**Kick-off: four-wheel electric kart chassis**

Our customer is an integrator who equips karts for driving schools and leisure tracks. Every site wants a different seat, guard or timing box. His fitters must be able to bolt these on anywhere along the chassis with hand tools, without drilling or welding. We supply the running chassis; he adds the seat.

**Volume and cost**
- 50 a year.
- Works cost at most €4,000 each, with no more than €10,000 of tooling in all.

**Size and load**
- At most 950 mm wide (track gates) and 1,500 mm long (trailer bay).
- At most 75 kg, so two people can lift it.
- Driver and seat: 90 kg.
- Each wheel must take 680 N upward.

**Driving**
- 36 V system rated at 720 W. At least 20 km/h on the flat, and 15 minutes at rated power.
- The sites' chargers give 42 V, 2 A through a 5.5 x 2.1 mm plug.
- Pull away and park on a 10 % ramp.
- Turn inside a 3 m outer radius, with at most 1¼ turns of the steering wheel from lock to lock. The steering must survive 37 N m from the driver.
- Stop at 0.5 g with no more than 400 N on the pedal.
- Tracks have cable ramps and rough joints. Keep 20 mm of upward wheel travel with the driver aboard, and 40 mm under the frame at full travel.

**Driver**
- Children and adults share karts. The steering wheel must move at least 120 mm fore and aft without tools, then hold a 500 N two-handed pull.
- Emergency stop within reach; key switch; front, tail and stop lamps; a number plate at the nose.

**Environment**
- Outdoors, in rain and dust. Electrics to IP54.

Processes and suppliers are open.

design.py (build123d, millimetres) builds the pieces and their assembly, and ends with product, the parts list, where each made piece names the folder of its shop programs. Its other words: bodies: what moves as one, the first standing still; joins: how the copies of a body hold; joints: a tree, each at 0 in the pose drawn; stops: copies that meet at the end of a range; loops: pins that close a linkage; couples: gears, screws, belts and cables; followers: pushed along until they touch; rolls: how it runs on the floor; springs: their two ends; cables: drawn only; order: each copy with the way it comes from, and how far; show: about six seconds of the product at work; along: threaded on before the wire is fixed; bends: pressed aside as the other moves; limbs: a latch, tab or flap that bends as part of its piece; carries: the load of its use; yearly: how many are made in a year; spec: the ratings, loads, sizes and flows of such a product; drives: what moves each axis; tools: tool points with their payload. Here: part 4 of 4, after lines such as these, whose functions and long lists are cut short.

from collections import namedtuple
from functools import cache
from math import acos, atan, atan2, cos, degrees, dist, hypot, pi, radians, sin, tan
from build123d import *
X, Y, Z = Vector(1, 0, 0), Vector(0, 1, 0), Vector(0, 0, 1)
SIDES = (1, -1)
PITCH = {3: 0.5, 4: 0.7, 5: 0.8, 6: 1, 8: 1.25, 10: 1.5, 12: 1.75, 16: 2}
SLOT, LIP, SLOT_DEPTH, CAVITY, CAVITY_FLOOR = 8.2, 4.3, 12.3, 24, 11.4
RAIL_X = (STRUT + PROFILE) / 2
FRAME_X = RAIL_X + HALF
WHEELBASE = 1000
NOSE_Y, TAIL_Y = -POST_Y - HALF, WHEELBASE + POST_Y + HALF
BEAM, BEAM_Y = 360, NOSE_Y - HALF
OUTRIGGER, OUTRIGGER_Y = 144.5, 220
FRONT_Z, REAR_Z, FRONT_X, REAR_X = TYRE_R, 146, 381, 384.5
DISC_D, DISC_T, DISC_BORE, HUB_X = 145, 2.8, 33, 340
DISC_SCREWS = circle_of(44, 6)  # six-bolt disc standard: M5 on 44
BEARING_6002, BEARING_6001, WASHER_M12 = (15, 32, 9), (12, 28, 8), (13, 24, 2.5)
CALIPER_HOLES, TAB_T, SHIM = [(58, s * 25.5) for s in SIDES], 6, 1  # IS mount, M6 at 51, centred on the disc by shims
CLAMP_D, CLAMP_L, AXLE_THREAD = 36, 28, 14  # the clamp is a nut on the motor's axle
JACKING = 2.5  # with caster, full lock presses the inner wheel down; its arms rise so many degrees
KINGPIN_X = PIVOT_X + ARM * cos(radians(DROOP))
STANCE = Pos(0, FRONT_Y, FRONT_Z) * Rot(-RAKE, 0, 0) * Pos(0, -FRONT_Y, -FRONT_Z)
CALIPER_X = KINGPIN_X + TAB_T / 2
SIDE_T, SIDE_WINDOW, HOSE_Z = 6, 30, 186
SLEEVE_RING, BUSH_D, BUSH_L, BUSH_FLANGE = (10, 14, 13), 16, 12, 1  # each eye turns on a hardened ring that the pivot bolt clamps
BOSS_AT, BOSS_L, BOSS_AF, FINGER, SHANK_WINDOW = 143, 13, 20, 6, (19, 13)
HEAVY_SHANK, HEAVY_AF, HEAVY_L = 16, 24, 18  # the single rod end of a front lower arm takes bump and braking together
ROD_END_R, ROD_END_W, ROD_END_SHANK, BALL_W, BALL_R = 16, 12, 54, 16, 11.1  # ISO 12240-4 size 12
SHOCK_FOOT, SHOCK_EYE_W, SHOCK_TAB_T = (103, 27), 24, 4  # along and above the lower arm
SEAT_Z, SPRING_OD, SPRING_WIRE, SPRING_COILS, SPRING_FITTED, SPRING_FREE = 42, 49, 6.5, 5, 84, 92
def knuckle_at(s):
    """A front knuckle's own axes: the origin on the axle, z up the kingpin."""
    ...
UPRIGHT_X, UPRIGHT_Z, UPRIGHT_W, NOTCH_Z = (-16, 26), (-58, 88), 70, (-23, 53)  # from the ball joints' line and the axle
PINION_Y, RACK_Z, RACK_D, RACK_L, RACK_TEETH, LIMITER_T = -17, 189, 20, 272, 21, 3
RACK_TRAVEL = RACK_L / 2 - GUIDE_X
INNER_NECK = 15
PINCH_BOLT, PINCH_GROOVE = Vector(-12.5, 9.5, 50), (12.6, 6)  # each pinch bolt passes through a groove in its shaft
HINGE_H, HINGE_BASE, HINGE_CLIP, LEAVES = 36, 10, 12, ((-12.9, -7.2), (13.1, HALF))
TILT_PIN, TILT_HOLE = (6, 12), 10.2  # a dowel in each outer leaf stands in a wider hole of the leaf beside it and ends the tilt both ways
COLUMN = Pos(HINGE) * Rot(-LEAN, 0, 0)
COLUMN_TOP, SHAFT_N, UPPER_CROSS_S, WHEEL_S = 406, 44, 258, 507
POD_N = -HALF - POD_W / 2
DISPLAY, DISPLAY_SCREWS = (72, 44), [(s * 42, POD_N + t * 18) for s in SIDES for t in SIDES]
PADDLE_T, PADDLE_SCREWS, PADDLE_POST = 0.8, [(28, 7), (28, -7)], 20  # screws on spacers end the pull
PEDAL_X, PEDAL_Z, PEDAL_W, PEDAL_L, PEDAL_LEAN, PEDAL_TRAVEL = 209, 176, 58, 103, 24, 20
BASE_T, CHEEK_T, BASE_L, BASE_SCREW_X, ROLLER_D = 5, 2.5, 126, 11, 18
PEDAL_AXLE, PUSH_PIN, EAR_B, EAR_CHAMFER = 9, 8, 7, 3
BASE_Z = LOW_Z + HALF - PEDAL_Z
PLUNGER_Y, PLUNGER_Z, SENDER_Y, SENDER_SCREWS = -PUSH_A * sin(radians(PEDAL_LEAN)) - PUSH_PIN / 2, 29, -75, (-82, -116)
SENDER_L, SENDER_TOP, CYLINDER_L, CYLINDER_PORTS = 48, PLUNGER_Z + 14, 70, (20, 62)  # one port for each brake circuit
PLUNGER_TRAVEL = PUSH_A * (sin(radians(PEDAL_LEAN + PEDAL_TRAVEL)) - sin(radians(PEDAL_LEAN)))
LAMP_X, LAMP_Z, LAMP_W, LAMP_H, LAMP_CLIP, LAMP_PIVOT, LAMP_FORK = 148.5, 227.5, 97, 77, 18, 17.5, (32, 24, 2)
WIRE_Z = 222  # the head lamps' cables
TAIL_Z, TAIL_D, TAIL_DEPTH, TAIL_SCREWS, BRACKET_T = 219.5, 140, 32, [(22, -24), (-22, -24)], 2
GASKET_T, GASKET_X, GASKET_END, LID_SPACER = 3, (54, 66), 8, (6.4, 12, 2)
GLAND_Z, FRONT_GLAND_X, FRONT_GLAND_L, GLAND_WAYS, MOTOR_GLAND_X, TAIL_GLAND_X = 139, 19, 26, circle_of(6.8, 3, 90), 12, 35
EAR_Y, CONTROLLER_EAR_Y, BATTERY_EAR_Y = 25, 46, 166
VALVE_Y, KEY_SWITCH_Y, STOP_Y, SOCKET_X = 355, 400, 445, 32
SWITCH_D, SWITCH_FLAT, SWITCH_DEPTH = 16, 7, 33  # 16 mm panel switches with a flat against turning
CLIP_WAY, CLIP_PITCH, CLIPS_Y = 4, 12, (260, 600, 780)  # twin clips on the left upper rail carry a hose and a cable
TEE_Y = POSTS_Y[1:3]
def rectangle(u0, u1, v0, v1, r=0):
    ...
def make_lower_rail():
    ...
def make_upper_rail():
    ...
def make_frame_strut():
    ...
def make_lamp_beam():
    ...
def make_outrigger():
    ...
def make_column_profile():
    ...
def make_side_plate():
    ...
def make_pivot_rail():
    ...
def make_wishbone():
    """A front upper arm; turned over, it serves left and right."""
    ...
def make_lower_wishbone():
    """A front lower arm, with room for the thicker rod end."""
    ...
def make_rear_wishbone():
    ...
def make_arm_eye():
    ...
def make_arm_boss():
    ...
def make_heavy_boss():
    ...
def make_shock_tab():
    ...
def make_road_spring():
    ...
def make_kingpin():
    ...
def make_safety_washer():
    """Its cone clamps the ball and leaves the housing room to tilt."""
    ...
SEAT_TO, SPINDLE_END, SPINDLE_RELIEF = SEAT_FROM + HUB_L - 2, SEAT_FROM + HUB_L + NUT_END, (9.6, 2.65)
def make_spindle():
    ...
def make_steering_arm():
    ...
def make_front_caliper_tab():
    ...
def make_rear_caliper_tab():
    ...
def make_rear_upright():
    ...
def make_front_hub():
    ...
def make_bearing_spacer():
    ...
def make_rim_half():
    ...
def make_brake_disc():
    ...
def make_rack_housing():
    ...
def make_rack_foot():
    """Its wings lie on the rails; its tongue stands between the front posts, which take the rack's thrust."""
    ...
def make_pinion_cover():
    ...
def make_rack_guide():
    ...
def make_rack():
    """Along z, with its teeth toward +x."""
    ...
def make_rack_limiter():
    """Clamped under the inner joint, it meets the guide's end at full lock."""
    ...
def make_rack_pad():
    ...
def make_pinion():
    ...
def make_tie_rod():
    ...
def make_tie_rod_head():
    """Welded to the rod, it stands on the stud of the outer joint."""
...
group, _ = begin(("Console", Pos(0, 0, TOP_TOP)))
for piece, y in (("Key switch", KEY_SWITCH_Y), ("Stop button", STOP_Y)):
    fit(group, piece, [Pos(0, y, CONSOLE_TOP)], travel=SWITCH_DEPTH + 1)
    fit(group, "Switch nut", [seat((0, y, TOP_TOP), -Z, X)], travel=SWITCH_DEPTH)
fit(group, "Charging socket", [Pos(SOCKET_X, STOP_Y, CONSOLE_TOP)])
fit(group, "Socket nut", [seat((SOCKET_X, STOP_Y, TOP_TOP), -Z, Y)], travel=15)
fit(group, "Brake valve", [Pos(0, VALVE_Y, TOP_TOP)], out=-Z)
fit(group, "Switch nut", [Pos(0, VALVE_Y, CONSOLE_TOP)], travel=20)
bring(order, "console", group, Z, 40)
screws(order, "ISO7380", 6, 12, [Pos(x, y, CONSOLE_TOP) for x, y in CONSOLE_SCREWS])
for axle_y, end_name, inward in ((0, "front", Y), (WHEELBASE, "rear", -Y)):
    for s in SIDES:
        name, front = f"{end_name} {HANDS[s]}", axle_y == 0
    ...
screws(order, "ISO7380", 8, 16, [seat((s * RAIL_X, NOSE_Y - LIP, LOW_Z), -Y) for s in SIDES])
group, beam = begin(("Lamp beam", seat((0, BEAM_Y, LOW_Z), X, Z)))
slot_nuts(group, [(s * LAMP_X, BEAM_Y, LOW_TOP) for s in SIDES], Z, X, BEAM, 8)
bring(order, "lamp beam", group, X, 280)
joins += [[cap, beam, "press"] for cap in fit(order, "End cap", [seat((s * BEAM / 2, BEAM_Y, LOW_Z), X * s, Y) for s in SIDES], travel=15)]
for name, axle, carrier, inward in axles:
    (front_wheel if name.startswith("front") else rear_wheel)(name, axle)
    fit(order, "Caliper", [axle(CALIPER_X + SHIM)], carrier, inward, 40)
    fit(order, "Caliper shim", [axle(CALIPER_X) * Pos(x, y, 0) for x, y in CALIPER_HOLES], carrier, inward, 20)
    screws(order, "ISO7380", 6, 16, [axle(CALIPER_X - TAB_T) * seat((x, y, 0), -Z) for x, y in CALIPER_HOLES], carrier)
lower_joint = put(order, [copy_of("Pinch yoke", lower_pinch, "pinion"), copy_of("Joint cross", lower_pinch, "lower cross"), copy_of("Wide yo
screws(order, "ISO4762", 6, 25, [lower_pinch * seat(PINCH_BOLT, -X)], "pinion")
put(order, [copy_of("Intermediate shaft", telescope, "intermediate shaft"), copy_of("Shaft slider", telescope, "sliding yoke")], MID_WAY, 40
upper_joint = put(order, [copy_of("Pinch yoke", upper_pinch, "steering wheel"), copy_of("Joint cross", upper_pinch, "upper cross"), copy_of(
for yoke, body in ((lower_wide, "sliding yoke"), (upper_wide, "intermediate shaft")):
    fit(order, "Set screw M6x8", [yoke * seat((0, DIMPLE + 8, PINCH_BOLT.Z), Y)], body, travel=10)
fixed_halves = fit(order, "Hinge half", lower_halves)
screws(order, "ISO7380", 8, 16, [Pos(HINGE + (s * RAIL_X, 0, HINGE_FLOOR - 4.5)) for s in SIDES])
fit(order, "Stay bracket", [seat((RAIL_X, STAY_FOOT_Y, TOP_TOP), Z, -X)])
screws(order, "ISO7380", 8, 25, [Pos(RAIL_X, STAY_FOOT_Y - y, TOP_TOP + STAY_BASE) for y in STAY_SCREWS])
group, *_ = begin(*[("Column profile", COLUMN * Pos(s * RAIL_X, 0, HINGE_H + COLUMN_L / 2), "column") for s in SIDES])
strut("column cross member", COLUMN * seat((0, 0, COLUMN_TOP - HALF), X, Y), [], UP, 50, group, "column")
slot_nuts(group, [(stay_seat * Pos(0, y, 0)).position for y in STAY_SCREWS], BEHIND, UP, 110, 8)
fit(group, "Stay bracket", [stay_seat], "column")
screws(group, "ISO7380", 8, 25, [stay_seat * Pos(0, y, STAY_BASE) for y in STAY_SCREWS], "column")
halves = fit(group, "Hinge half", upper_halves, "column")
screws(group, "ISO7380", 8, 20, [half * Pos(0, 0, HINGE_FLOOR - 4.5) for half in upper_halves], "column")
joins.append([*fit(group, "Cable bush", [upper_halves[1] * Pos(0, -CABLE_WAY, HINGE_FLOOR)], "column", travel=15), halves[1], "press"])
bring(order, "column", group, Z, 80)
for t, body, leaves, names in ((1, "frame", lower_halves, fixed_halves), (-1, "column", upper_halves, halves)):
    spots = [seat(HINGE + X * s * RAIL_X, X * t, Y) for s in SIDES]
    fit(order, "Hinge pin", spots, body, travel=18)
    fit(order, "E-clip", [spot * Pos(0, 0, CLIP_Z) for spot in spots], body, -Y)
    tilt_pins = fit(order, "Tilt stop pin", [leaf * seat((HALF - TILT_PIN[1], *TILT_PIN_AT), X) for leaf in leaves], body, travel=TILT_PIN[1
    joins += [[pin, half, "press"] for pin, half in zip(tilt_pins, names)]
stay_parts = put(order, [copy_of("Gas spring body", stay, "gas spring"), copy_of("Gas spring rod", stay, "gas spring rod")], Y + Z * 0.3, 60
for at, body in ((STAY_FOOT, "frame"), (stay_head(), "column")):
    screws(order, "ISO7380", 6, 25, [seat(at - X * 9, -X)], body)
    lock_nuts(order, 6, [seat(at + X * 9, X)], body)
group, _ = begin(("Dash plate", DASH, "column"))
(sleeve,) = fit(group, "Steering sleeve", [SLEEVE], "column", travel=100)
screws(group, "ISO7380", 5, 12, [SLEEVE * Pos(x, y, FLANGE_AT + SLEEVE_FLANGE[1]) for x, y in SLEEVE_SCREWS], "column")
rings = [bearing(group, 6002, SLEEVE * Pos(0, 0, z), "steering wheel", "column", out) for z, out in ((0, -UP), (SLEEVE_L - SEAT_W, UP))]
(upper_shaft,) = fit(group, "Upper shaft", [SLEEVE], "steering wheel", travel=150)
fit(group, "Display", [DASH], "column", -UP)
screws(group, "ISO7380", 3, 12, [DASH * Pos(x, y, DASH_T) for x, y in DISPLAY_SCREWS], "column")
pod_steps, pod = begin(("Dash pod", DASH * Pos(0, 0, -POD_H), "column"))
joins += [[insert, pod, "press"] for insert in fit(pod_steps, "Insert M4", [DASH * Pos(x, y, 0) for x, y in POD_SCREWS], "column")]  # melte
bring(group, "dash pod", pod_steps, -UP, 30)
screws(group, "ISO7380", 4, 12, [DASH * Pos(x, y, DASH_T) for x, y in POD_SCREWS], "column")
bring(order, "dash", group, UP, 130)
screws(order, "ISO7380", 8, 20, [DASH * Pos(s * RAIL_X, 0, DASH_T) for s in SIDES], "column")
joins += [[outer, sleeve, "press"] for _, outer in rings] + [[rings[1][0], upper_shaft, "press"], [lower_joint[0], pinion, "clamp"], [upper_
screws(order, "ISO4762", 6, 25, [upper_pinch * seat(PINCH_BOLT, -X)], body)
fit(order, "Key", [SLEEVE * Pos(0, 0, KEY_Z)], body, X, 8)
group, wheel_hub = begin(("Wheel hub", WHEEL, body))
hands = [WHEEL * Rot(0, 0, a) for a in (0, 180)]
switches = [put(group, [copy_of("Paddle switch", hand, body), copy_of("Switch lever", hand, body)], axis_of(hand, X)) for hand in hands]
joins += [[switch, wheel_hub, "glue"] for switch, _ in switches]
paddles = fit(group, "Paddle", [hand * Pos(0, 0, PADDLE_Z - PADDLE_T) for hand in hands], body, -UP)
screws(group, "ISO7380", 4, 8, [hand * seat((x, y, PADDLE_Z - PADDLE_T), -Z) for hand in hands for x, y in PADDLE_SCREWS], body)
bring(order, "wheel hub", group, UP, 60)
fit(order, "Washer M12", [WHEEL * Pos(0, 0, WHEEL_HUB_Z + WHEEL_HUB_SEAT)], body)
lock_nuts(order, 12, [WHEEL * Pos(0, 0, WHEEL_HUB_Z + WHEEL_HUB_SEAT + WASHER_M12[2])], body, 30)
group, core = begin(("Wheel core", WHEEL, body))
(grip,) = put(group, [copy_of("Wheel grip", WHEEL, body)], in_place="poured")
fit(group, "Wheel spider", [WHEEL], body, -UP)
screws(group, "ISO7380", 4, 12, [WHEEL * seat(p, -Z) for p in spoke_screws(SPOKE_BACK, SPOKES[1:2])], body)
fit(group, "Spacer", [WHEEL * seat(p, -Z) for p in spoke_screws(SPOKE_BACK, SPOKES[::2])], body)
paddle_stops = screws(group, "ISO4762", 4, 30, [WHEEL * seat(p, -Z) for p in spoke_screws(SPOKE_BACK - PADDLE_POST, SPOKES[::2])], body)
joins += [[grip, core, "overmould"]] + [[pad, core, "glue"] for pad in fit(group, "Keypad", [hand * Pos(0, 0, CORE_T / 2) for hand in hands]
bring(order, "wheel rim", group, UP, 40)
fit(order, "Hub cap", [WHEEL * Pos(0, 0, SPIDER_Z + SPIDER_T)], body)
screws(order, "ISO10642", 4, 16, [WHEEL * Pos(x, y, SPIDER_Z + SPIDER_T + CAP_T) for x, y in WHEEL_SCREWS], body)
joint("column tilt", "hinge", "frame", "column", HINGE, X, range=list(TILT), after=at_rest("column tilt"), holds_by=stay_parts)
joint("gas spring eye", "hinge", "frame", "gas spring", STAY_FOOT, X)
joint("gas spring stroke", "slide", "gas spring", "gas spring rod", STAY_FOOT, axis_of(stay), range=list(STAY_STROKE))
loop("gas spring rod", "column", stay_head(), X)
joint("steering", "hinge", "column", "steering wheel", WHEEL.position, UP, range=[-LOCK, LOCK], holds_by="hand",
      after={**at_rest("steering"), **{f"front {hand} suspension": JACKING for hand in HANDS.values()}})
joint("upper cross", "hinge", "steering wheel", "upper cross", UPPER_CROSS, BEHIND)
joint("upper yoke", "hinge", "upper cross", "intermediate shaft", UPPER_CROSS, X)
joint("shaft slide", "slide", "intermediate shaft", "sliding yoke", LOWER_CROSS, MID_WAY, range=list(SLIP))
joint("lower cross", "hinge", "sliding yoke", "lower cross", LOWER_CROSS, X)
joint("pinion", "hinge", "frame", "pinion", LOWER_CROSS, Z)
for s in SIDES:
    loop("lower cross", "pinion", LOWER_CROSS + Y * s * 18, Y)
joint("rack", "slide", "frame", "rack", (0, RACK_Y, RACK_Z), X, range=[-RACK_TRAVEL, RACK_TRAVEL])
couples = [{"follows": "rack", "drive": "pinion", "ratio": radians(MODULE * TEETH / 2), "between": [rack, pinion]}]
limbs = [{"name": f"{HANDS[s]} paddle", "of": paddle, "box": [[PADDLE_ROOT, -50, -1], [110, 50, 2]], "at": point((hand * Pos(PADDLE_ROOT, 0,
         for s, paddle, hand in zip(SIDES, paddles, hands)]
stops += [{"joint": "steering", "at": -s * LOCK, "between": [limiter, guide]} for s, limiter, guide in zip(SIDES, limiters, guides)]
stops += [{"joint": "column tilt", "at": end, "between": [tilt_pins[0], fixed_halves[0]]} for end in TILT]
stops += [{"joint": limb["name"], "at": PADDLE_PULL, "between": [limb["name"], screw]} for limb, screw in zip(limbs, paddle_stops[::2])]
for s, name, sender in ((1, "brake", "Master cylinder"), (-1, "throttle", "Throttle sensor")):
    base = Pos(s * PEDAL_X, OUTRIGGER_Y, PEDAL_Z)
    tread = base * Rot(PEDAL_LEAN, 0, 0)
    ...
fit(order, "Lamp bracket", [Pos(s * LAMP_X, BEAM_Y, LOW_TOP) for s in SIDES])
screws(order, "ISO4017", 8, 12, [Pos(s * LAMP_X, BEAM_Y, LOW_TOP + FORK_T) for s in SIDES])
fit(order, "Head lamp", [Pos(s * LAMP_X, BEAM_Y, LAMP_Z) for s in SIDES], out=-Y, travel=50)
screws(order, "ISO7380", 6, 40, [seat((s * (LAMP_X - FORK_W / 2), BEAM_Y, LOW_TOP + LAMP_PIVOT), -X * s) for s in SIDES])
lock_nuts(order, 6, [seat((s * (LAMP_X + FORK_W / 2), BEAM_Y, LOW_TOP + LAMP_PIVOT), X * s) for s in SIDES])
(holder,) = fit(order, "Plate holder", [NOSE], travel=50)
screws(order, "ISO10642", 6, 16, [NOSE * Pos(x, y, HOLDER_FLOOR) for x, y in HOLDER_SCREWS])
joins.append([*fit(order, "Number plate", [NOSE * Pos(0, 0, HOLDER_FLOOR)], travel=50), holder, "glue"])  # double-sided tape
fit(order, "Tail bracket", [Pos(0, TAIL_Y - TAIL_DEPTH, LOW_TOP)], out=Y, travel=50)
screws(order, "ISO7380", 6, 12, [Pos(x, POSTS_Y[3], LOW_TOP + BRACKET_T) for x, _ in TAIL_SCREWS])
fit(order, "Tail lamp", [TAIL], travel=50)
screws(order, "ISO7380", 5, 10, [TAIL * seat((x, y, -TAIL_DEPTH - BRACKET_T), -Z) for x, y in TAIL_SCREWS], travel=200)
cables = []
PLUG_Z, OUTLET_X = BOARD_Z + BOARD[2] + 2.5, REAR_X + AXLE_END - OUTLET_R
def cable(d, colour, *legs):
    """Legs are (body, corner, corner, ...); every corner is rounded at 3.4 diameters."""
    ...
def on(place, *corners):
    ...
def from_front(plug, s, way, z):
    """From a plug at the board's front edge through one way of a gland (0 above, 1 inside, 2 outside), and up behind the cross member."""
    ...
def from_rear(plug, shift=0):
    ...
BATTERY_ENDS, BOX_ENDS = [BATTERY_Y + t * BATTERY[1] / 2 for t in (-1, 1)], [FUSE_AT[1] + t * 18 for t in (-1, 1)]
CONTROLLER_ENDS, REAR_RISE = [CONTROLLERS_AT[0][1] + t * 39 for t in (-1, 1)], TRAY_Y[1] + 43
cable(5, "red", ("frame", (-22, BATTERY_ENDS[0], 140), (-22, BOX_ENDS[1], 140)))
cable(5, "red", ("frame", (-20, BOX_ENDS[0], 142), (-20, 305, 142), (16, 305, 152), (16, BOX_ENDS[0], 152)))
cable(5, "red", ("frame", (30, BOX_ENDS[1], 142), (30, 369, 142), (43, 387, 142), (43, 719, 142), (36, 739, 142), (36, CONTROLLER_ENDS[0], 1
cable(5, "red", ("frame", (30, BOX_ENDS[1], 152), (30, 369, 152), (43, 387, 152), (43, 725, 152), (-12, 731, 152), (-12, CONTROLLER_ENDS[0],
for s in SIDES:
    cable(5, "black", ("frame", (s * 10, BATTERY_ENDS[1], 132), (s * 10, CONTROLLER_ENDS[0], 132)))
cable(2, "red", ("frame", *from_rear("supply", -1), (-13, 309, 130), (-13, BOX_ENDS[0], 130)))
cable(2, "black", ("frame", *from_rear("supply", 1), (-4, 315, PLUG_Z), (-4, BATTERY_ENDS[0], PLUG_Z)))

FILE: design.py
cable(3.5, "grey", ("frame", *from_rear("coil"), (32, 313, 140), (32, BOX_ENDS[0], 140)))
cable(3.5, "grey", ("frame", *from_rear("right controller"), (-41, 313, PLUG_Z), (-41, CONTROLLER_ENDS[0], PLUG_Z)))
cable(3.5, "grey", ("frame", *from_rear("left controller"), (-8, 313, 153), (-8, 371, 153), (-41, 385, 153), (-41, 717, 142), (18, 719, 142), (18, CONTROLLER_ENDS[0], 142)))
cable(3.5, "grey", ("frame", *from_rear("tail lamp"), (-47, 307, 140), (-47, 717, 153), (-TAIL_GLAND_X, 826, 151), (-TAIL_GLAND_X, 846, GLAND_Z), (-TAIL_GLAND_X, REAR_RISE - 7, GLAND_Z),
                    (-TAIL_GLAND_X, REAR_RISE - 7, TAIL_Z + 9), (-20, TAIL_Y - TAIL_DEPTH - 10, TAIL_Z + 9)))
cable(3, "black", ("frame", (25, BATTERY_ENDS[1], 158), (25, 757, 158), (TAIL_GLAND_X, 826, 151), (TAIL_GLAND_X, 846, GLAND_Z), (TAIL_GLAND_X, REAR_RISE - 7, GLAND_Z), (TAIL_GLAND_X, REAR_RISE - 7, CLIP_CABLE_Z),
                   (HOSE_X, 850, CLIP_CABLE_Z), (HOSE_X, 530, CLIP_CABLE_Z), (SOCKET_X, 480, CONSOLE_TOP - 10.5), (SOCKET_X, STOP_Y + 3.25, CONSOLE_TOP - 10.5)))
cable(4, "grey", ("frame", *from_front("stop", 1, 1, CLIP_CABLE_Z), (HOSE_X, 190, CLIP_CABLE_Z), (HOSE_X, KEY_SWITCH_Y, CLIP_CABLE_Z), (SWITCH_FLAT, KEY_SWITCH_Y, CLIP_CABLE_Z)))
cable(4, "grey", ("frame", (0, KEY_SWITCH_Y + SWITCH_FLAT, CLIP_CABLE_Z), (0, STOP_Y - SWITCH_FLAT, CLIP_CABLE_Z)))
hinge_way, below_pod = on(COLUMN, (-RAIL_X, -CABLE_WAY, -23))[0], COLUMN_TOP - 6
cable(4, "grey", ("frame", *from_front("dash", -1, 1, 245), (-49.5, 60, 245), (-49.5, 22, TOP_TOP + 3), (-57, -5, TOP_TOP + 9), (-RAIL_X, -38, hinge_way.Z + 6), hinge_way),
      ("column", *on(COLUMN, (-RAIL_X, -CABLE_WAY, below_pod), (-RAIL_X, POD_N + 18, below_pod), (-46, POD_N + 18, below_pod))))

TEE_Z = LOW_TOP + 7
for s, plug, length in zip(SIDES, ("brake switch", "throttle"), (CYLINDER_L, SENDER_L)):
    side = HANDS[s]
    mirror_x = lambda *corners, s=s: [(s * x, y, z) for x, y, z in corners]
    cable(6, "grey", ("frame", *mirror_x((MOTOR_GLAND_X, CONTROLLER_ENDS[1], GLAND_Z), (MOTOR_GLAND_X, REAR_RISE, GLAND_Z), (MOTOR_GLAND_X, REAR_RISE, HOSE_Z - 3), (MOTOR_GLAND_X, WHEELBASE, HOSE_Z - 3),
                                         (122, WHEELBASE, HOSE_Z - 3), (140, WHEELBASE - 48, HOSE_Z - 3))),
          (f"rear {side} upright", *mirror_x((297, WHEELBASE - 100, HOSE_Z + 1), (297, WHEELBASE - 55, REAR_Z), (OUTLET_X, WHEELBASE - 30, REAR_Z), (OUTLET_X, WHEELBASE - OUTLET_R, REAR_Z))))
    cable(4, "grey", ("frame", *from_front(f"{side} lamp", s, 2, WIRE_Z), *mirror_x((FRAME_X + SIDE_T + CLIP_WAY, 112, WIRE_Z), (FRAME_X + SIDE_T + CLIP_WAY, -66, WIRE_Z), (LAMP_X, -78, WIRE_Z), (LAMP_X, BEAM_Y + 4, WIRE_Z))))
    sender = OUTRIGGER_Y + SENDER_Y - length
    cable(4, "grey", ("frame", *from_front(plug, s, 0, 208), *mirror_x((120, 112, 208), (165, sender - 16, 208), (PEDAL_X, sender - 16, 208), (PEDAL_X, sender, 208))))
    for x, y in ((44, 8), (47, 12)):
        cable(1.5, "grey", ("steering wheel", *on(hands[s < 0], (x, 11, -22), (x, 28, -22), (x + 6, 28, 6.5), (x + 12, y, 6.5), (74, y, 6.5))))

    # Brake hoses; the bow in the front ones is their slack for full lock and bump
    banjo = CALIPER_X + SHIM + 14
    cable(5, "grey", ("frame", *mirror_x((24, TEE_Y[0] - 10, TEE_Z), (24, 50, TEE_Z), (40, 26, HOSE_Z), (40, 0, HOSE_Z), (122, 0, HOSE_Z), (135, 64, HOSE_Z), (232, 64, HOSE_Z))),
          (f"front {side} knuckle", *on(knuckle_at(s), *mirror_x((-27, 18, 61), (banjo - KINGPIN_X, 70, 61), (banjo - KINGPIN_X, 70, 20)))))
    cable(5, "grey", ("frame", *mirror_x((4, TEE_Y[1] + 10, TEE_Z), (4, 950, TEE_Z), (4, 975, HOSE_Z + 3.5), (4, WHEELBASE, HOSE_Z + 3.5), (122, WHEELBASE, HOSE_Z + 3.5), (140, WHEELBASE - 55, HOSE_Z + 3.5))),
          (f"rear {side} upright", *mirror_x((240, WHEELBASE - 98, REAR_Z + 48), (banjo, WHEELBASE - 70, REAR_Z + 48), (banjo, WHEELBASE - 70, REAR_Z + 20))))
(rear_port, front_port), PORT_Z = [OUTRIGGER_Y + SENDER_Y - y for y in CYLINDER_PORTS], PEDAL_Z + SENDER_TOP
cable(5, "grey", ("frame", (PEDAL_X, front_port, PORT_Z), (PEDAL_X, front_port, 238), (120, 118, 238), (45, 122, TEE_Z), (10, 122, TEE_Z), (10, TEE_Y[0] + 10, TEE_Z)))
cable(5, "grey", ("frame", (PEDAL_X, rear_port, PORT_Z), (PEDAL_X, rear_port, 247), (HOSE_X, 130, 247), (HOSE_X, 175, CLIP_HOSE_Z), (HOSE_X, VALVE_Y - VALVE_L / 2, CLIP_HOSE_Z)))
cable(5, "grey", ("frame", (HOSE_X, VALVE_Y + VALVE_L / 2, CLIP_HOSE_Z), (HOSE_X, 880, CLIP_HOSE_Z), (HOSE_X, TEE_Y[1], 220), (HOSE_X, TEE_Y[1], TEE_Z), (30, TEE_Y[1], TEE_Z)))


def copies(piece, shape):
    return [STANCE * place * shape for place in places[piece]]


if __name__ == "__main__":
    assembly = Compound(children=[
        *copies("Lower rail", make_lower_rail()),  # Lower rail
        *copies("Upper rail", make_upper_rail()),  # Upper rail
        *copies("Frame strut", make_frame_strut()),  # Frame strut
        *copies("Lamp beam", make_lamp_beam()),  # Lamp beam
        *copies("Outrigger", make_outrigger()),  # Outrigger
        *copies("Column profile", make_column_profile()),  # Column profile
        *copies("Side plate", make_side_plate()),  # Side plate
        *copies("Pivot rail", make_pivot_rail()),  # Pivot rail
        *copies("Wishbone", make_wishbone()),  # Wishbone
        *copies("Lower wishbone", make_lower_wishbone()),  # Lower wishbone
        *copies("Rear wishbone", make_rear_wishbone()),  # Rear wishbone
        *copies("Arm eye", make_arm_eye()),  # Arm eye
        *copies("Shock tab", make_shock_tab()),  # Shock tab
        *copies("Kingpin", make_kingpin()),  # Kingpin
        *copies("Safety washer", make_safety_washer()),  # Safety washer
        *copies("Arm boss", make_arm_boss()),  # Arm boss
        *copies("Heavy boss", make_heavy_boss()),  # Heavy boss
        *copies("Spindle", make_spindle()),  # Spindle
        *copies("Steering arm", make_steering_arm()),  # Steering arm
        *copies("Front caliper tab", make_front_caliper_tab()),  # Front caliper tab
        *copies("Rear caliper tab", make_rear_caliper_tab()),  # Rear caliper tab
        *copies("Road spring", make_road_spring()),  # Road spring
        *copies("Rear upright", make_rear_upright()),  # Rear upright
        *copies("Front hub", make_front_hub()),  # Front hub
        *copies("Bearing spacer", make_bearing_spacer()),  # Bearing spacer
        *copies("Rim half", make_rim_half()),  # Rim half
        *copies("Brake disc", make_brake_disc()),  # Brake disc
        *copies("Rack housing", make_rack_housing()),  # Rack housing
        *copies("Rack foot", make_rack_foot()),  # Rack foot
        *copies("Pinion cover", make_pinion_cover()),  # Pinion cover
        *copies("Rack guide", make_rack_guide()),  # Rack guide
        *copies("Rack", make_rack()),  # Rack
        *copies("Rack limiter", make_rack_limiter()),  # Rack limiter
        *copies("Rack pad", make_rack_pad()),  # Rack pad
        *copies("Pinion", make_pinion()),  # Pinion
        *copies("Tie rod", make_tie_rod()),  # Tie rod
        *copies("Tie rod head", make_tie_rod_head()),  # Tie rod head
        *copies("Hinge half", make_hinge_half()),  # Hinge half
        *copies("Hinge pin", make_hinge_pin()),  # Hinge pin
        *copies("Stay bracket", make_stay_bracket()),  # Stay bracket
        *copies("Dash plate", make_dash_plate()),  # Dash plate
        *copies("Dash pod", make_dash_pod()),  # Dash pod
        *copies("Steering sleeve", make_steering_sleeve()),  # Steering sleeve
        *copies("Upper shaft", make_upper_shaft()),  # Upper shaft
        *copies("Wheel hub", make_wheel_hub()),  # Wheel hub
        *copies("Wheel spider", make_wheel_spider()),  # Wheel spider
        *copies("Wheel core", make_wheel_core()),  # Wheel core
        *copies("Wheel grip", make_wheel_grip()),  # Wheel grip
        *copies("Hub cap", make_hub_cap()),  # Hub cap
        *copies("Paddle", make_paddle()),  # Paddle
        *copies("Pedal", make_pedal()),  # Pedal
        *copies("Pedal base", make_pedal_base()),  # Pedal base
        *copies("Pedal cheek", make_pedal_cheek()),  # Pedal cheek
        *copies("Pedal axle", make_pedal_axle()),  # Pedal axle
        *copies("Pedal stop", make_pedal_stop()),  # Pedal stop
        *copies("Plunger cap", make_plunger_cap()),  # Plunger cap
        *copies("Pedal spring", make_pedal_spring()),  # Pedal spring
        *copies("Heel plate", make_heel_plate()),  # Heel plate
        *copies("Lamp bracket", make_lamp_bracket()),  # Lamp bracket
        *copies("Tail bracket", make_tail_bracket()),  # Tail bracket
        *copies("Plate holder", make_plate_holder()),  # Plate holder
        *copies("Number plate", make_number_plate()),  # Number plate
        *copies("Tray", make_tray()),  # Tray
        *copies("Tray lid", make_tray_lid()),  # Tray lid
        *copies("Lid gasket", make_lid_gasket()),  # Lid gasket
        *copies("Console", make_console()),  # Console
        *copies("Front gland plate", make_front_gland_plate()),  # Front gland plate
        *copies("Rear gland plate", make_rear_gland_plate()),  # Rear gland plate
        *copies("Control board", make_control_board()),  # Control board
        *copies("Tyre", make_tyre()),  # Tyre
        *copies("Hub motor stator", make_motor_stator()),  # Hub motor stator
        *copies("Hub motor rotor", make_motor_rotor()),  # Hub motor rotor
        *copies("Axle clamp", make_axle_clamp()),  # Axle clamp
        *copies("Key", make_key()),  # Key
        *copies("Caliper", make_caliper()),  # Caliper
        *copies("Damper body", make_damper_body()),  # Damper body
        *copies("Damper rod", make_damper_rod()),  # Damper rod
        *copies("Preload ring", make_preload_ring()),  # Preload ring
        *copies("Rod end", make_rod_end()),  # Rod end
        *copies("Rod end ball", make_rod_end_ball()),  # Rod end ball
        *copies("Heavy rod end", make_rod_end(HEAVY_SHANK)),  # Heavy rod end
        *copies("Heavy rod end ball", make_rod_end_ball()),  # Heavy rod end ball
        *copies("Arm bush", make_arm_bush()),  # Arm bush
        *copies("Pivot sleeve", make_sleeve(SLEEVE_RING[0] + 0.04, SLEEVE_RING[1], 0, SLEEVE_RING[2])),  # Pivot sleeve
        *copies("Spacer", make_sleeve(4.3, 7, 0, PADDLE_POST)),  # Spacer
        *copies("Pivot spacer", make_sleeve(10.2, 18, 0, SHOCK_EYE_W)),  # Pivot spacer
        *copies("Caliper shim", make_sleeve(6.1, 12, 0, SHIM)),  # Caliper shim
        *copies("Charging socket", make_charging_socket()),  # Charging socket
        *copies("Side grommet", make_grommet()),  # Side grommet
        *copies("Inner joint", make_inner_joint()),  # Inner joint
        *copies("Inner joint ball", make_inner_ball()),  # Inner joint ball
        *copies("Outer joint", make_outer_joint()),  # Outer joint
        *copies("Outer joint ball", make_outer_ball()),  # Outer joint ball
        *copies("Pinch yoke", make_pinch_yoke()),  # Pinch yoke
        *copies("Joint cross", make_joint_cross()),  # Joint cross
        *copies("Wide yoke", make_wide_yoke()),  # Wide yoke
        *copies("Intermediate shaft", make_intermediate_shaft()),  # Intermediate shaft
        *copies("Shaft slider", make_shaft_slider()),  # Shaft slider
        *copies("Gas spring body", make_stay_body()),  # Gas spring body

        *copies("Gas spring rod", make_stay_rod()),  # Gas spring rod
        *copies("Master cylinder", make_sender(CYLINDER_L, reservoir=True)),  # Master cylinder
        *copies("Master cylinder plunger", make_plunger()),  # Master cylinder plunger
        *copies("Throttle sensor", make_sender(SENDER_L)),  # Throttle sensor
        *copies("Throttle sensor plunger", make_plunger()),  # Throttle sensor plunger
        *copies("Brake manifold", make_manifold()),  # Brake manifold
        *copies("Brake valve", make_brake_valve()),  # Brake valve
        *copies("Head lamp", make_head_lamp()),  # Head lamp
        *copies("Tail lamp", make_tail_lamp()),  # Tail lamp
        *copies("Display", make_display()),  # Display
        *copies("Stop button", make_stop_button()),  # Stop button
        *copies("Key switch", make_key_switch()),  # Key switch
        *copies("Switch nut", make_panel_nut(SWITCH_D, 19)),  # Switch nut
        *copies("Keypad", make_keypad()),  # Keypad
        *copies("Paddle switch", make_paddle_switch()),  # Paddle switch
        *copies("Switch lever", make_switch_lever()),  # Switch lever
        *copies("Battery", make_battery()),  # Battery
        *copies("Fuse holder", make_eared_box(22, 36, 22, EAR_Y)),  # Fuse holder
        *copies("Contactor", make_eared_box(36, 36, 34, EAR_Y)),  # Contactor
        *copies("Motor controller", make_eared_box(42, 78, 24, CONTROLLER_EAR_Y)),  # Motor controller
        *copies("Gland M20", make_gland(20, 24, FRONT_GLAND_L, [(x, y, 4.1) for x, y in GLAND_WAYS])),  # Gland M20
        *copies("Gland M12", make_gland(12, 15, 22, [(0, 0, 6.5)])),  # Gland M12
        *copies("Gland seal M20", make_sleeve(20, 24, 0, GLAND_SEAL[0])),  # Gland seal M20
        *copies("Gland seal M12", make_sleeve(12, 15, 0, GLAND_SEAL[0])),  # Gland seal M12
        *copies("Gland nut M20", make_panel_nut(20, 24)),  # Gland nut M20
        *copies("Gland nut M12", make_panel_nut(12, 15)),  # Gland nut M12
        *copies("Hose clip", make_hose_clip()),  # Hose clip
        *copies("Cable bush", make_sleeve(4.5, 6.06, -HINGE_BASE, 0)),  # Cable bush
        *copies("End cap", make_end_cap()),  # End cap
        *copies("Corner bracket", make_corner_bracket()),  # Corner bracket
        *copies("Slot nut M6", make_slot_nut(6)),  # Slot nut M6
        *copies("Slot nut M8", make_slot_nut(8)),  # Slot nut M8
        *copies("Bearing 6002 inner ring", make_inner_ring(BEARING_6002)),  # Bearing 6002 inner ring
        *copies("Bearing 6002 outer ring", make_outer_ring(BEARING_6002)),  # Bearing 6002 outer ring
        *copies("Bearing 6001 inner ring", make_inner_ring(BEARING_6001)),  # Bearing 6001 inner ring
        *copies("Bearing 6001 outer ring", make_outer_ring(BEARING_6001)),  # Bearing 6001 outer ring
        *copies("Upright pin", make_pin(12, UPRIGHT_W)),  # Upright pin
        *copies("Tilt stop pin", make_pin(*TILT_PIN)),  # Tilt stop pin
        *copies("Wiper ring", make_o_ring(RACK_D, 1.5)),  # Wiper ring
        *copies("Lid spacer", make_washer(LID_SPACER)),  # Lid spacer
        *copies("Washer M12", make_washer(WASHER_M12)),  # Washer M12
        *copies("E-clip", make_e_clip()),  # E-clip
        *copies("Set screw M5x20", make_set_screw(5, 20)),  # Set screw M5x20
        *copies("Socket nut", make_nut("ISO4035", 8)),  # Socket nut
        *copies("Set screw M3x10", make_set_screw(3, 10)),  # Set screw M3x10
        *copies("Pedal pin", make_pin(PUSH_PIN, 50)),  # Pedal pin
        *copies("Insert M4", make_sleeve(4, 5, -8, 0)),  # Insert M4
        *copies("Stud M4", make_round(rectangle(0, 2, 0, 10))),  # Stud M4
        *copies("Standoff M3", make_sleeve(3, 4.2, 0, 8)),  # Standoff M3
        *copies("Set screw M6x8", make_set_screw(6, 8)),  # Set screw M6x8
        *copies("Set screw M12x20", make_set_screw(12, 20)),  # Set screw M12x20
        *copies("Jam nut M12", make_nut("ISO4032", 12)),  # Jam nut M12
        *copies("Thin nut M12", make_nut("ISO4035", 12)),  # Thin nut M12
        *copies("Thin nut M16", make_nut("ISO4035", 16)),  # Thin nut M16
        *copies("Lock nut M4", make_nut("ISO10511", 4)),  # Lock nut M4
        *copies("Lock nut M6", make_nut("ISO10511", 6)),  # Lock nut M6
        *copies("Lock nut M8", make_nut("ISO10511", 8)),  # Lock nut M8
        *copies("Lock nut M10", make_nut("ISO10511", 10)),  # Lock nut M10
        *copies("Lock nut M12", make_nut("ISO10511", 12)),  # Lock nut M12
        *copies("Countersunk screw M4x16", make_screw("ISO10642", 4, 16)),  # Countersunk screw M4x16
        *copies("Countersunk screw M5x16", make_screw("ISO10642", 5, 16)),  # Countersunk screw M5x16
        *copies("Countersunk screw M6x16", make_screw("ISO10642", 6, 16)),  # Countersunk screw M6x16
        *copies("Countersunk screw M8x16", make_screw("ISO10642", 8, 16)),  # Countersunk screw M8x16
        *copies("Hexagon screw M8x12", make_screw("ISO4017", 8, 12)),  # Hexagon screw M8x12
        *copies("Cap screw M4x30", make_screw("ISO4762", 4, 30)),  # Cap screw M4x30
        *copies("Cap screw M6x25", make_screw("ISO4762", 6, 25)),  # Cap screw M6x25
        *copies("Cap screw M8x45", make_screw("ISO4762", 8, 45)),  # Cap screw M8x45
        *copies("Cap screw M10x160", make_screw("ISO4762", 10, 160)),  # Cap screw M10x160
        *copies("Button screw M3x6", make_screw("ISO7380", 3, 6)),  # Button screw M3x6
        *copies("Button screw M3x12", make_screw("ISO7380", 3, 12)),  # Button screw M3x12
        *copies("Button screw M4x8", make_screw("ISO7380", 4, 8)),  # Button screw M4x8
        *copies("Button screw M4x10", make_screw("ISO7380", 4, 10)),  # Button screw M4x10
        *copies("Button screw M4x12", make_screw("ISO7380", 4, 12)),  # Button screw M4x12
        *copies("Button screw M5x10", make_screw("ISO7380", 5, 10)),  # Button screw M5x10
        *copies("Button screw M5x12", make_screw("ISO7380", 5, 12)),  # Button screw M5x12
        *copies("Button screw M6x12", make_screw("ISO7380", 6, 12)),  # Button screw M6x12
        *copies("Button screw M6x16", make_screw("ISO7380", 6, 16)),  # Button screw M6x16
        *copies("Button screw M6x20", make_screw("ISO7380", 6, 20)),  # Button screw M6x20
        *copies("Button screw M6x25", make_screw("ISO7380", 6, 25)),  # Button screw M6x25
        *copies("Button screw M6x40", make_screw("ISO7380", 6, 40)),  # Button screw M6x40
        *copies("Button screw M8x16", make_screw("ISO7380", 8, 16)),  # Button screw M8x16
        *copies("Button screw M8x20", make_screw("ISO7380", 8, 20)),  # Button screw M8x20
        *copies("Button screw M8x25", make_screw("ISO7380", 8, 25)),  # Button screw M8x25
    ])


def made(folder, material, finish, **words):
    return {"folder": folder, "material": material, "finish": finish, **words}


def bought(name, material=None, finish=None, grams=None, threads=None, flexible=False):
    words = {"bought": name, "material": material, "finish": finish, "grams": grams, "threads": threads, "flexible": flexible}
    return {word: value for word, value in words.items() if value}


def thread(d, at, along, length, male=False, pitch=None):
    return {"male": male, "d": d, "pitch": pitch or PITCH[d], "from": list(Vector(at)), "to": list(Vector(at) + along * length)}


def drive_on(seconds, roll, moved):
    resting = {**at_rest(), "rear left suspension": 0, "rear right suspension": 0, "throttle": 0, "brake": 0}
    return {"move": {**resting, "roll": roll, **moved}, "seconds": seconds}


AL6061, AL6063, AL5052 = "aluminium 6061-T6", "aluminium 6063-T6", "aluminium 5052-H32"
S235, S355, C45 = "mild steel S235", "structural steel S355", "steel C45"
MOTOR = "brushless hub motor 36 V 350 W with Hall sensors, 6.5 inch rim"
DAMPER = "oil damper for a coil spring, 154 eye to eye, stroke 25"
ROD_END = "ball rod end M12, bore 12, ISO 12240-4, heat-treated alloy steel"
HEAVY_END = "ball rod end with thicker shank M16, bore 12, heat-treated alloy steel"
INNER_JOINT, OUTER_JOINT = "axial ball joint M10 / M12", "press-in ball joint, housing 20, stud M10, 23 degrees"
CARDAN = "steering universal joint for 15 mm double-D shafts"
TELESCOPE = "telescopic steering shaft, splined, with pull-out stop and 15 mm double-D ends"
GAS_SPRING = "rigid-locking gas spring 8/15, 150 N, holding 2.5 kN, stroke 50, with release lever"
CYLINDER, SENSOR = "tandem brake master cylinder, 19 bore, stroke 12, with reservoir and lamp switch 5 V", "Hall throttle sensor with plunger, stroke 12, 5 V"
MICRO_SWITCH = "sealed lever micro switch 3 V 0.1 A"
SENDER_THREADS = [thread(5, (0, y, BASE_Z + BASE_T), Z, 12) for y in SENDER_SCREWS]
PLUNGER_THREAD = [thread(6, (0, PLUNGER_END, PLUNGER_Z), -Y, 10)]
SWITCH_THREAD = [thread(SWITCH_D, Z * 0, -Z, 12, True, 1)]

product = {
    "name": "T-slot electric kart chassis",
    "yearly": 50,
    "pieces": {
        "Lower rail": made("lower_rail", AL6063, "aluminium"),
        "Upper rail": made("upper_rail", AL6063, "aluminium"),
        "Frame strut": made("frame_strut", AL6063, "aluminium"),
        "Lamp beam": made("lamp_beam", AL6063, "aluminium"),
        "Outrigger": made("outrigger", AL6063, "aluminium"),
        "Column profile": made("column_profile", AL6063, "aluminium"),
        "Side plate": made("side_plate", AL6061, "aluminium"),
        "Pivot rail": made("pivot_rail", AL6061, "aluminium"),
        "Wishbone": made("wishbone", S355, "zinc steel"),
        "Lower wishbone": made("lower_wishbone", S355, "zinc steel"),
        "Rear wishbone": made("rear_wishbone", S355, "zinc steel"),
        "Arm eye": made("arm_eye", S355, "zinc steel"),
        "Shock tab": made("shock_tab", S355, "zinc steel"),
        "Kingpin": made("kingpin", S355, "zinc steel"),
        "Safety washer": made("safety_washer", C45, "zinc steel"),
        "Arm boss": made("arm_boss", S355, "zinc steel", threads=[thread(12, Z * 0, Z, BOSS_L)]),
        "Heavy boss": made("heavy_boss", S355, "zinc steel", threads=[thread(HEAVY_SHANK, Z * 0, Z, HEAVY_L)]),
        "Spindle": made("spindle", "alloy steel 42CrMo4", "zinc steel", threads=[thread(12, Z * SPINDLE_END, -Z, SPINDLE_END - SEAT_TO, True)]),
        "Steering arm": made("steering_arm", S355, "zinc steel"),
        "Front caliper tab": made("front_caliper_tab", S355, "zinc steel"),
        "Rear caliper tab": made("rear_caliper_tab", S355, "zinc steel"),
        "Road spring": made("road_spring", "spring steel", "grey paint"),
        "Rear upright": made("rear_upright", AL6061, "aluminium"),
        "Front hub": made("front_hub", AL6061, "aluminium"),
        "Bearing spacer": made("bearing_spacer", C45, "zinc steel"),
        "Rim half": made("rim_half", AL5052, "aluminium"),
        "Brake disc": made("brake_disc", "stainless steel 420", "stainless steel"),
        "Rack housing": made("rack_housing", AL6061, "aluminium"),
        "Rack foot": made("rack_foot", AL6061, "aluminium"),
        "Pinion cover": made("pinion_cover", AL6061, "aluminium"),
        "Rack guide": made("rack_guide", "phosphor bronze", "bronze"),
        "Rack": made("rack", C45, "chrome"),
        "Rack limiter": made("rack_limiter", S355, "zinc steel"),
        "Rack pad": made("rack_pad", "phosphor bronze", "bronze"),
        "Pinion": made("pinion", "alloy steel 42CrMo4", "blackened steel"),
        "Tie rod": made("tie_rod", S355, "zinc steel"),
        "Tie rod head": made("tie_rod_head", S355, "zinc steel"),
        "Hinge half": made("hinge_half", AL6061, "aluminium"),
        "Hinge pin": made("hinge_pin", "stainless steel 303", "stainless steel"),
        "Stay bracket": made("stay_bracket", AL6061, "aluminium"),
        "Dash plate": made("dash_plate", AL6061, "aluminium"),
        "Dash pod": made("dash_pod", "ASA", "#a8a8a0 plastic"),
        "Steering sleeve": made("steering_sleeve", AL6061, "aluminium"),
        "Upper shaft": made("upper_shaft", C45, "zinc steel", threads=[thread(12, Z * UPPER_END, -Z, UPPER_END - UPPER_SEAT_TO, True)]),
        "Wheel hub": made("wheel_hub", AL6061, "aluminium"),
        "Wheel spider": made("wheel_spider", AL6061, "aluminium"),
        "Wheel core": made("wheel_core", AL6061, "aluminium"),
        "Wheel grip": made("wheel_grip", "foam", "#9a9a92 plastic"),
        "Hub cap": made("hub_cap", AL6061, "aluminium"),
        "Paddle": made("paddle", "stainless spring steel 301", "stainless steel"),
        "Pedal": made("pedal", AL6061, "aluminium"),
        "Pedal base": made("pedal_base", S355, "zinc steel"),
        "Pedal cheek": made("pedal_cheek", S235, "zinc steel"),
        "Pedal axle": made("pedal_axle", "stainless steel 303", "stainless steel"),
        "Pedal stop": made("pedal_stop", "acetal (POM)", "light grey plastic"),
        "Plunger cap": made("plunger_cap", "stainless steel 303", "stainless steel", threads=[thread(6, Z * CAP_TIP, Z, CAP_STUD, True)]),
        "Pedal spring": made("pedal_spring", "stainless steel 304", "stainless steel"),
        "Heel plate": made("heel_plate", AL5052, "aluminium"),
        "Lamp bracket": made("lamp_bracket", S235, "zinc steel"),
        "Tail bracket": made("tail_bracket", S235, "zinc steel"),
        "Plate holder": made("plate_holder", "ASA", "#b8b8ae plastic"),
        "Number plate": made("number_plate", AL5052, "aluminium"),
        "Tray": made("tray", AL5052, "aluminium"),
        "Tray lid": made("tray_lid", AL5052, "aluminium"),
        "Lid gasket": made("lid_gasket", "foam", "black rubber"),
        "Console": made("console", AL6061, "aluminium"),
        "Front gland plate": made("front_gland_plate", AL5052, "aluminium"),
        "Rear gland plate": made("rear_gland_plate", AL5052, "aluminium"),
        "Control board": made("control_board", "FR4", "green plastic"),
        "Tyre": bought("airless cellular tyre 10 x 2.50-6.5", "rubber NR", "#8c8c86 rubber", 1000),
        "Hub motor stator": bought(MOTOR, "steel", "steel", 1700, [thread(AXLE_THREAD, Z * AXLE_END, Z, CLAMP_L + 0.5, True, 1.5)]),
        "Hub motor rotor": bought(MOTOR, "aluminium", "aluminium", 1500, [thread(5, (x, y, HUB_X - REAR_X), Z, 12) for x, y in DISC_SCREWS]),
        "Axle clamp": bought("slit clamp nut M14 x 1.5, 36 x 28, with two M4 screws", "steel", "zinc steel", 175, [thread(AXLE_THREAD, Z * 0, Z, CLAMP_L, pitch=1.5)]),
        "Key": bought("parallel key DIN 6885 A 5 x 5 x 20", "steel", "steel", 4),
        "Caliper": bought("hydraulic disc brake caliper with pads, 22 mm pistons, IS mount", "aluminium", "#b4b4aa paint", 130, [thread(6, (x, y, 0), Z, 14) for x, y in CALIPER_HOLES]),
        "Damper body": bought(DAMPER, "aluminium", "aluminium", 170, [thread(28, Z * 13, Z, 43, True, 2)]),
        "Damper rod": bought(DAMPER, "steel", "chrome", 100),
        "Preload ring": bought("spring preload ring M28 x 2", "aluminium", "aluminium", 22, [thread(28, Z * -RING_T, Z, RING_T + 4, pitch=2), thread(3, (0, SPRING_OD / 2, -RING_T / 2), -Y, 10.5)]),
        "Rod end": bought(ROD_END, "steel", "zinc steel", 66, [thread(12, -X * ROD_END_SHANK, X, 33, True)]),
        "Rod end ball": bought(ROD_END, "steel", "chrome", 25),
        "Heavy rod end": bought(HEAVY_END, "steel", "zinc steel", 92, [thread(HEAVY_SHANK, -X * ROD_END_SHANK, X, 33, True)]),
        "Heavy rod end ball": bought(HEAVY_END, "steel", "chrome", 25),
        "Arm bush": bought("flanged wrapped bush 14 x 16 x 12", "bronze", "bronze", 6),
        "Pivot sleeve": bought("hardened inner ring IR 10 x 14 x 13", "steel", "steel", 8),
        "Spacer": bought("plain spacer 4.3 x 7 x 20", "aluminium", "aluminium", 1.3),
        "Pivot spacer": bought("plain spacer 10.2 x 18 x 24", "steel", "zinc steel", 33),
        "Caliper shim": bought("pack of five shim rings DIN 988 6 x 12 x 0.2", "steel", "steel", 0.7),
        "Charging socket": bought("sealed DC charging socket 5.5 x 2.1, 48 V 3 A, with cap", "brass", "black plastic", 5, [thread(8, Z * 0, -Z, 8, True, 1)]),
        "Side grommet": bought("rubber grommet 20 x 16 for a 6 mm panel", "rubber EPDM", "grey rubber", 2),
        "Inner joint": bought(INNER_JOINT, "steel", "zinc steel", 55, [thread(10, -Z * (INNER_NECK + INNER_STUD), Z, INNER_STUD, True)]),
        "Inner joint ball": bought(INNER_JOINT, "steel", "blackened steel", 62, [thread(12, Z * INNER_THREAD[1], -Z, INNER_THREAD[1] - INNER_THREAD[0], True)]),
        "Outer joint": bought(OUTER_JOINT, "steel", "zinc steel", 24),
        "Outer joint ball": bought(OUTER_JOINT, "steel", "zinc steel", 55, [thread(10, Z * STUD_TOP, -Z, 15, True)]),
        "Pinch yoke": bought(CARDAN, "steel", "zinc steel", 190, [thread(6, PINCH_BOLT + X * 14, X, 11)]),
        "Joint cross": bought(CARDAN, "steel", "steel", 70),
        "Wide yoke": bought(CARDAN, "steel", "zinc steel", 210, [thread(6, (0, 14, PINCH_BOLT.Z), -Y, 8)]),
        "Intermediate shaft": bought(TELESCOPE, "steel", "zinc steel", 150),
        "Shaft slider": bought(TELESCOPE, "steel", "steel", 100),
        "Gas spring body": bought(GAS_SPRING, "steel", "#b4b4aa paint", 110),
        "Gas spring rod": bought(GAS_SPRING, "steel", "chrome", 70),
        "Master cylinder": bought(CYLINDER, "aluminium", "aluminium", 220, SENDER_THREADS),
        "Master cylinder plunger": bought(CYLINDER, "steel", "steel", 30, PLUNGER_THREAD),
        "Throttle sensor": bought(SENSOR, "PA6-GF30", "light grey plastic", 70, SENDER_THREADS),
        "Throttle sensor plunger": bought(SENSOR, "steel", "steel", 30, PLUNGER_THREAD),
        "Brake manifold": bought("three-way brake manifold", "aluminium", "aluminium", 40),
        "Brake valve": bought("brake pressure limiter, set to 8 bar, with push-button parking valve, for a 16 mm panel hole", "aluminium", "aluminium", 110, [thread(SWITCH_D, Z * 0, Z, 9, True, 1)]),
        "Head lamp": bought("LED head lamp 12 V 6 W, sealed", "aluminium", "#b4b4aa paint", 260),
        "Tail lamp": bought("4 inch round LED stop and tail lamp 12 V 2 W, sealed", "PC", "#b4b4aa plastic", 190, [thread(5, (x, y, -TAIL_DEPTH), Z, 12) for x, y in TAIL_SCREWS]),
        "Display": bought("LCD dash display 5 V 0.5 W, serial, with radio receiver", "ABS", "dark grey plastic", 55, [thread(3, (x, y, 0), -Z, 7) for x, y in DISPLAY_SCREWS]),
        "Stop button": bought("sealed latching emergency stop switch 16 mm, 48 V 2 A", "PA6", "#c0281e plastic", 18, SWITCH_THREAD),
        "Key switch": bought("sealed key switch 16 mm, 48 V 2 A", "zinc", "chrome", 32, SWITCH_THREAD),
        "Switch nut": bought("panel nut M16 x 1", "brass", "chrome", 3, [thread(16, Z * 0, Z, 3, pitch=1)]),
        "Keypad": bought("self-adhesive three-button radio keypad with its 3 V cell and a switch input", "ABS", "grey plastic", 6),
        "Paddle switch": bought(MICRO_SWITCH, "PA6", "grey plastic", 7),
        "Switch lever": bought(MICRO_SWITCH, "stainless spring steel 301", "steel", 0.5, flexible=True),
        "Battery": bought("lithium battery pack 36 V 7.8 Ah 30 A with protection board, thermistor and charge port", "PVC", "blue plastic", 1550),
        "Fuse holder": bought("fuse holder with 40 A 58 V fuse", "PA6", "black plastic", 30),
        "Contactor": bought("DC contactor 60 A, coil 36 V 2 W", "PA6", "black plastic", 120),
        "Motor controller": bought("brushless motor controller 36 V, 15 A battery, 35 A phase, with enable input", "aluminium", "aluminium", 130),
        "Gland M20": bought("cable gland M20 x 1.5, IP68, with a seal for three 4 mm cables", "PA6", "grey plastic", 11, [thread(20, Z * 0, -Z, GLAND_THREAD, True, 1.5)]),
        "Gland M12": bought("GLAND M12"),
        "Gland seal M20": bought("flat sealing washer 20 x 24 x 1.2", "rubber EPDM", "black rubber", 0.2),
        "Gland seal M12": bought("flat sealing washer 12 x 15 x 1.2", "rubber EPDM", "black rubber", 0.1),
        "Gland nut M20": bought("gland nut M20 x 1.5", "brass", "chrome", 5, [thread(20, Z * 0, Z, 3, pitch=1.5)]),
        "Gland nut M12": bought("gland nut M12 x 1.5", "brass", "chrome", 2, [thread(12, Z * 0, Z, 3, pitch=1.5)]),

        "Hose clip": bought("self-adhesive twin clip for 5 mm hose", "PA6", "grey plastic", 2),
        "Cable bush": bought("cable bush 4.5 x 6 x 10", "rubber EPDM", "grey rubber", 1),
        "End cap": bought("end cap for 40 x 40 profile", "PA6-GF30", "#b4b4aa plastic", 6),
        "Corner bracket": bought("die-cast corner bracket 40 x 40", "aluminium", "aluminium", 35),
        "Slot nut M6": bought("slot nut M6 for slot 8", "steel", "zinc steel", 10, [thread(6, -Z, -Z, 9.5)]),
        "Slot nut M8": bought("slot nut M8 for slot 8", "steel", "zinc steel", 8, [thread(8, -Z * LIP, -Z, 10.5 - LIP)]),
        "Bearing 6002 inner ring": bought("BEARING 6002"),
        "Bearing 6002 outer ring": bought("BEARING 6002"),
        "Bearing 6001 inner ring": bought("BEARING 6001"),
        "Bearing 6001 outer ring": bought("BEARING 6001"),
        "Upright pin": bought("ISO2338 12x70"),
        "Tilt stop pin": bought("ISO2338 6x12"),
        "Wiper ring": bought("ORING 20x1.5"),
        "Lid spacer": bought("spacer washer 6.4 x 12 x 2", "steel", "zinc steel", 1.3),
        "Washer M12": bought("ISO7089 M12"),
        "E-clip": bought("DIN6799 8"),
        "Set screw M5x20": bought("ISO4026 M5x20"),
        "Socket nut": bought("ISO4035 M8x1"),
        "Set screw M3x10": bought("ISO4026 M3x10"),
        "Pedal pin": bought("ISO2338 8x50"),
        "Insert M4": bought("INSERT M4x8"),
        "Stud M4": bought("STUD M4x10"),
        "Standoff M3": bought("STANDOFF M3x8"),
        "Set screw M6x8": bought("ISO4026 M6x8"),
        "Set screw M12x20": bought("ISO4026 M12x20"),
        "Jam nut M12": bought("ISO4032 M12"),
        "Thin nut M12": bought("ISO4035 M12"),
        "Thin nut M16": bought("ISO4035 M16"),
        "Lock nut M4": bought("ISO10511 M4"),
        "Lock nut M6": bought("ISO10511 M6"),
        "Lock nut M8": bought("ISO10511 M8"),
        "Lock nut M10": bought("ISO10511 M10"),
        "Lock nut M12": bought("ISO10511 M12"),
        "Countersunk screw M4x16": bought("ISO10642 M4x16"),
        "Countersunk screw M5x16": bought("ISO10642 M5x16"),
        "Countersunk screw M6x16": bought("ISO10642 M6x16"),
        "Countersunk screw M8x16": bought("ISO10642 M8x16"),
        "Hexagon screw M8x12": bought("ISO4017 M8x12"),
        "Cap screw M4x30": bought("ISO4762 M4x30"),
        "Cap screw M6x25": bought("ISO4762 M6x25"),
        "Cap screw M8x45": bought("ISO4762 M8x45"),
        "Cap screw M10x160": bought("ISO4762 M10x160"),
        "Button screw M3x6": bought("ISO7380 M3x6"),
        "Button screw M3x12": bought("ISO7380 M3x12"),
        "Button screw M4x8": bought("ISO7380 M4x8"),
        "Button screw M4x10": bought("ISO7380 M4x10"),
        "Button screw M4x12": bought("ISO7380 M4x12"),
        "Button screw M5x10": bought("ISO7380 M5x10"),
        "Button screw M5x12": bought("ISO7380 M5x12"),
        "Button screw M6x12": bought("ISO7380 M6x12"),
        "Button screw M6x16": bought("ISO7380 M6x16"),
        "Button screw M6x20": bought("ISO7380 M6x20"),
        "Button screw M6x25": bought("ISO7380 M6x25"),
        "Button screw M6x40": bought("ISO7380 M6x40"),
        "Button screw M8x16": bought("ISO7380 M8x16"),
        "Button screw M8x20": bought("ISO7380 M8x20"),
        "Button screw M8x25": bought("ISO7380 M8x25"),
    },
    "bodies": bodies,
    "joins": joins,
    "joints": joints,
    "loops": loops,
    "couples": couples,
    "followers": followers,
    "limbs": limbs,
    "bends": [[lever, paddle] for (_, lever), paddle in zip(switches, paddles)],
    "stops": stops,
    "springs": springs,
    "drives": drives,
    "rolls": {"along": [0, -1, 0], "wheels": wheels},
    "cables": cables,
    "order": order,
    "show": [
        {"light": True, "seconds": 0.4},
        drive_on(0.6, 0, {"column tilt": 8}),
        drive_on(0.6, 0, {"throttle": PEDAL_TRAVEL}),
        drive_on(1.3, 500, {"throttle": PEDAL_TRAVEL, "steering": 150, "front left suspension": JACKING}),
        drive_on(1.6, 1000, {"throttle": PEDAL_TRAVEL, "steering": -150, "front right suspension": JACKING}),
        drive_on(0.9, 1300, {"throttle": PEDAL_TRAVEL, "front left suspension": 12, "rear right suspension": 12}),
        drive_on(0.7, 1500, {"front right suspension": 12, "rear left suspension": 12}),
        drive_on(0.6, 1560, {"brake": PEDAL_TRAVEL}),
    ],
    "carries": [{"on": upper_rails, "newtons": 900}],  # the driver and a seat
    "tools": [{"on": upper_rails[0], "at": point((0, 600, TOP_TOP)), "payload_kg": 90}],
    "spec": {
        "size": [854, 1272, 796],
        "grams": 62000,
        "volts": 36,
        "watts": 720,
        "work": [{"drive": "steering", "by": "arm", "out": "rack", "travel": 2 * RACK_TRAVEL, "newtons": 1000},
                 {"drive": "brake", "by": "foot", "out": "brake plunger", "travel": PLUNGER_TRAVEL, "newtons": 750}],  # 26 bar in front and 8 behind stop it at 0.65 g
        "loads": [{"joint": "steering", "newton_metres": 37}, {"joint": "brake", "newtons": 400}, *[{"on": f"Spindle-{k}", "newtons": 680, "way": [0, 0, 1]} for k in (1, 2)]],
    },
}
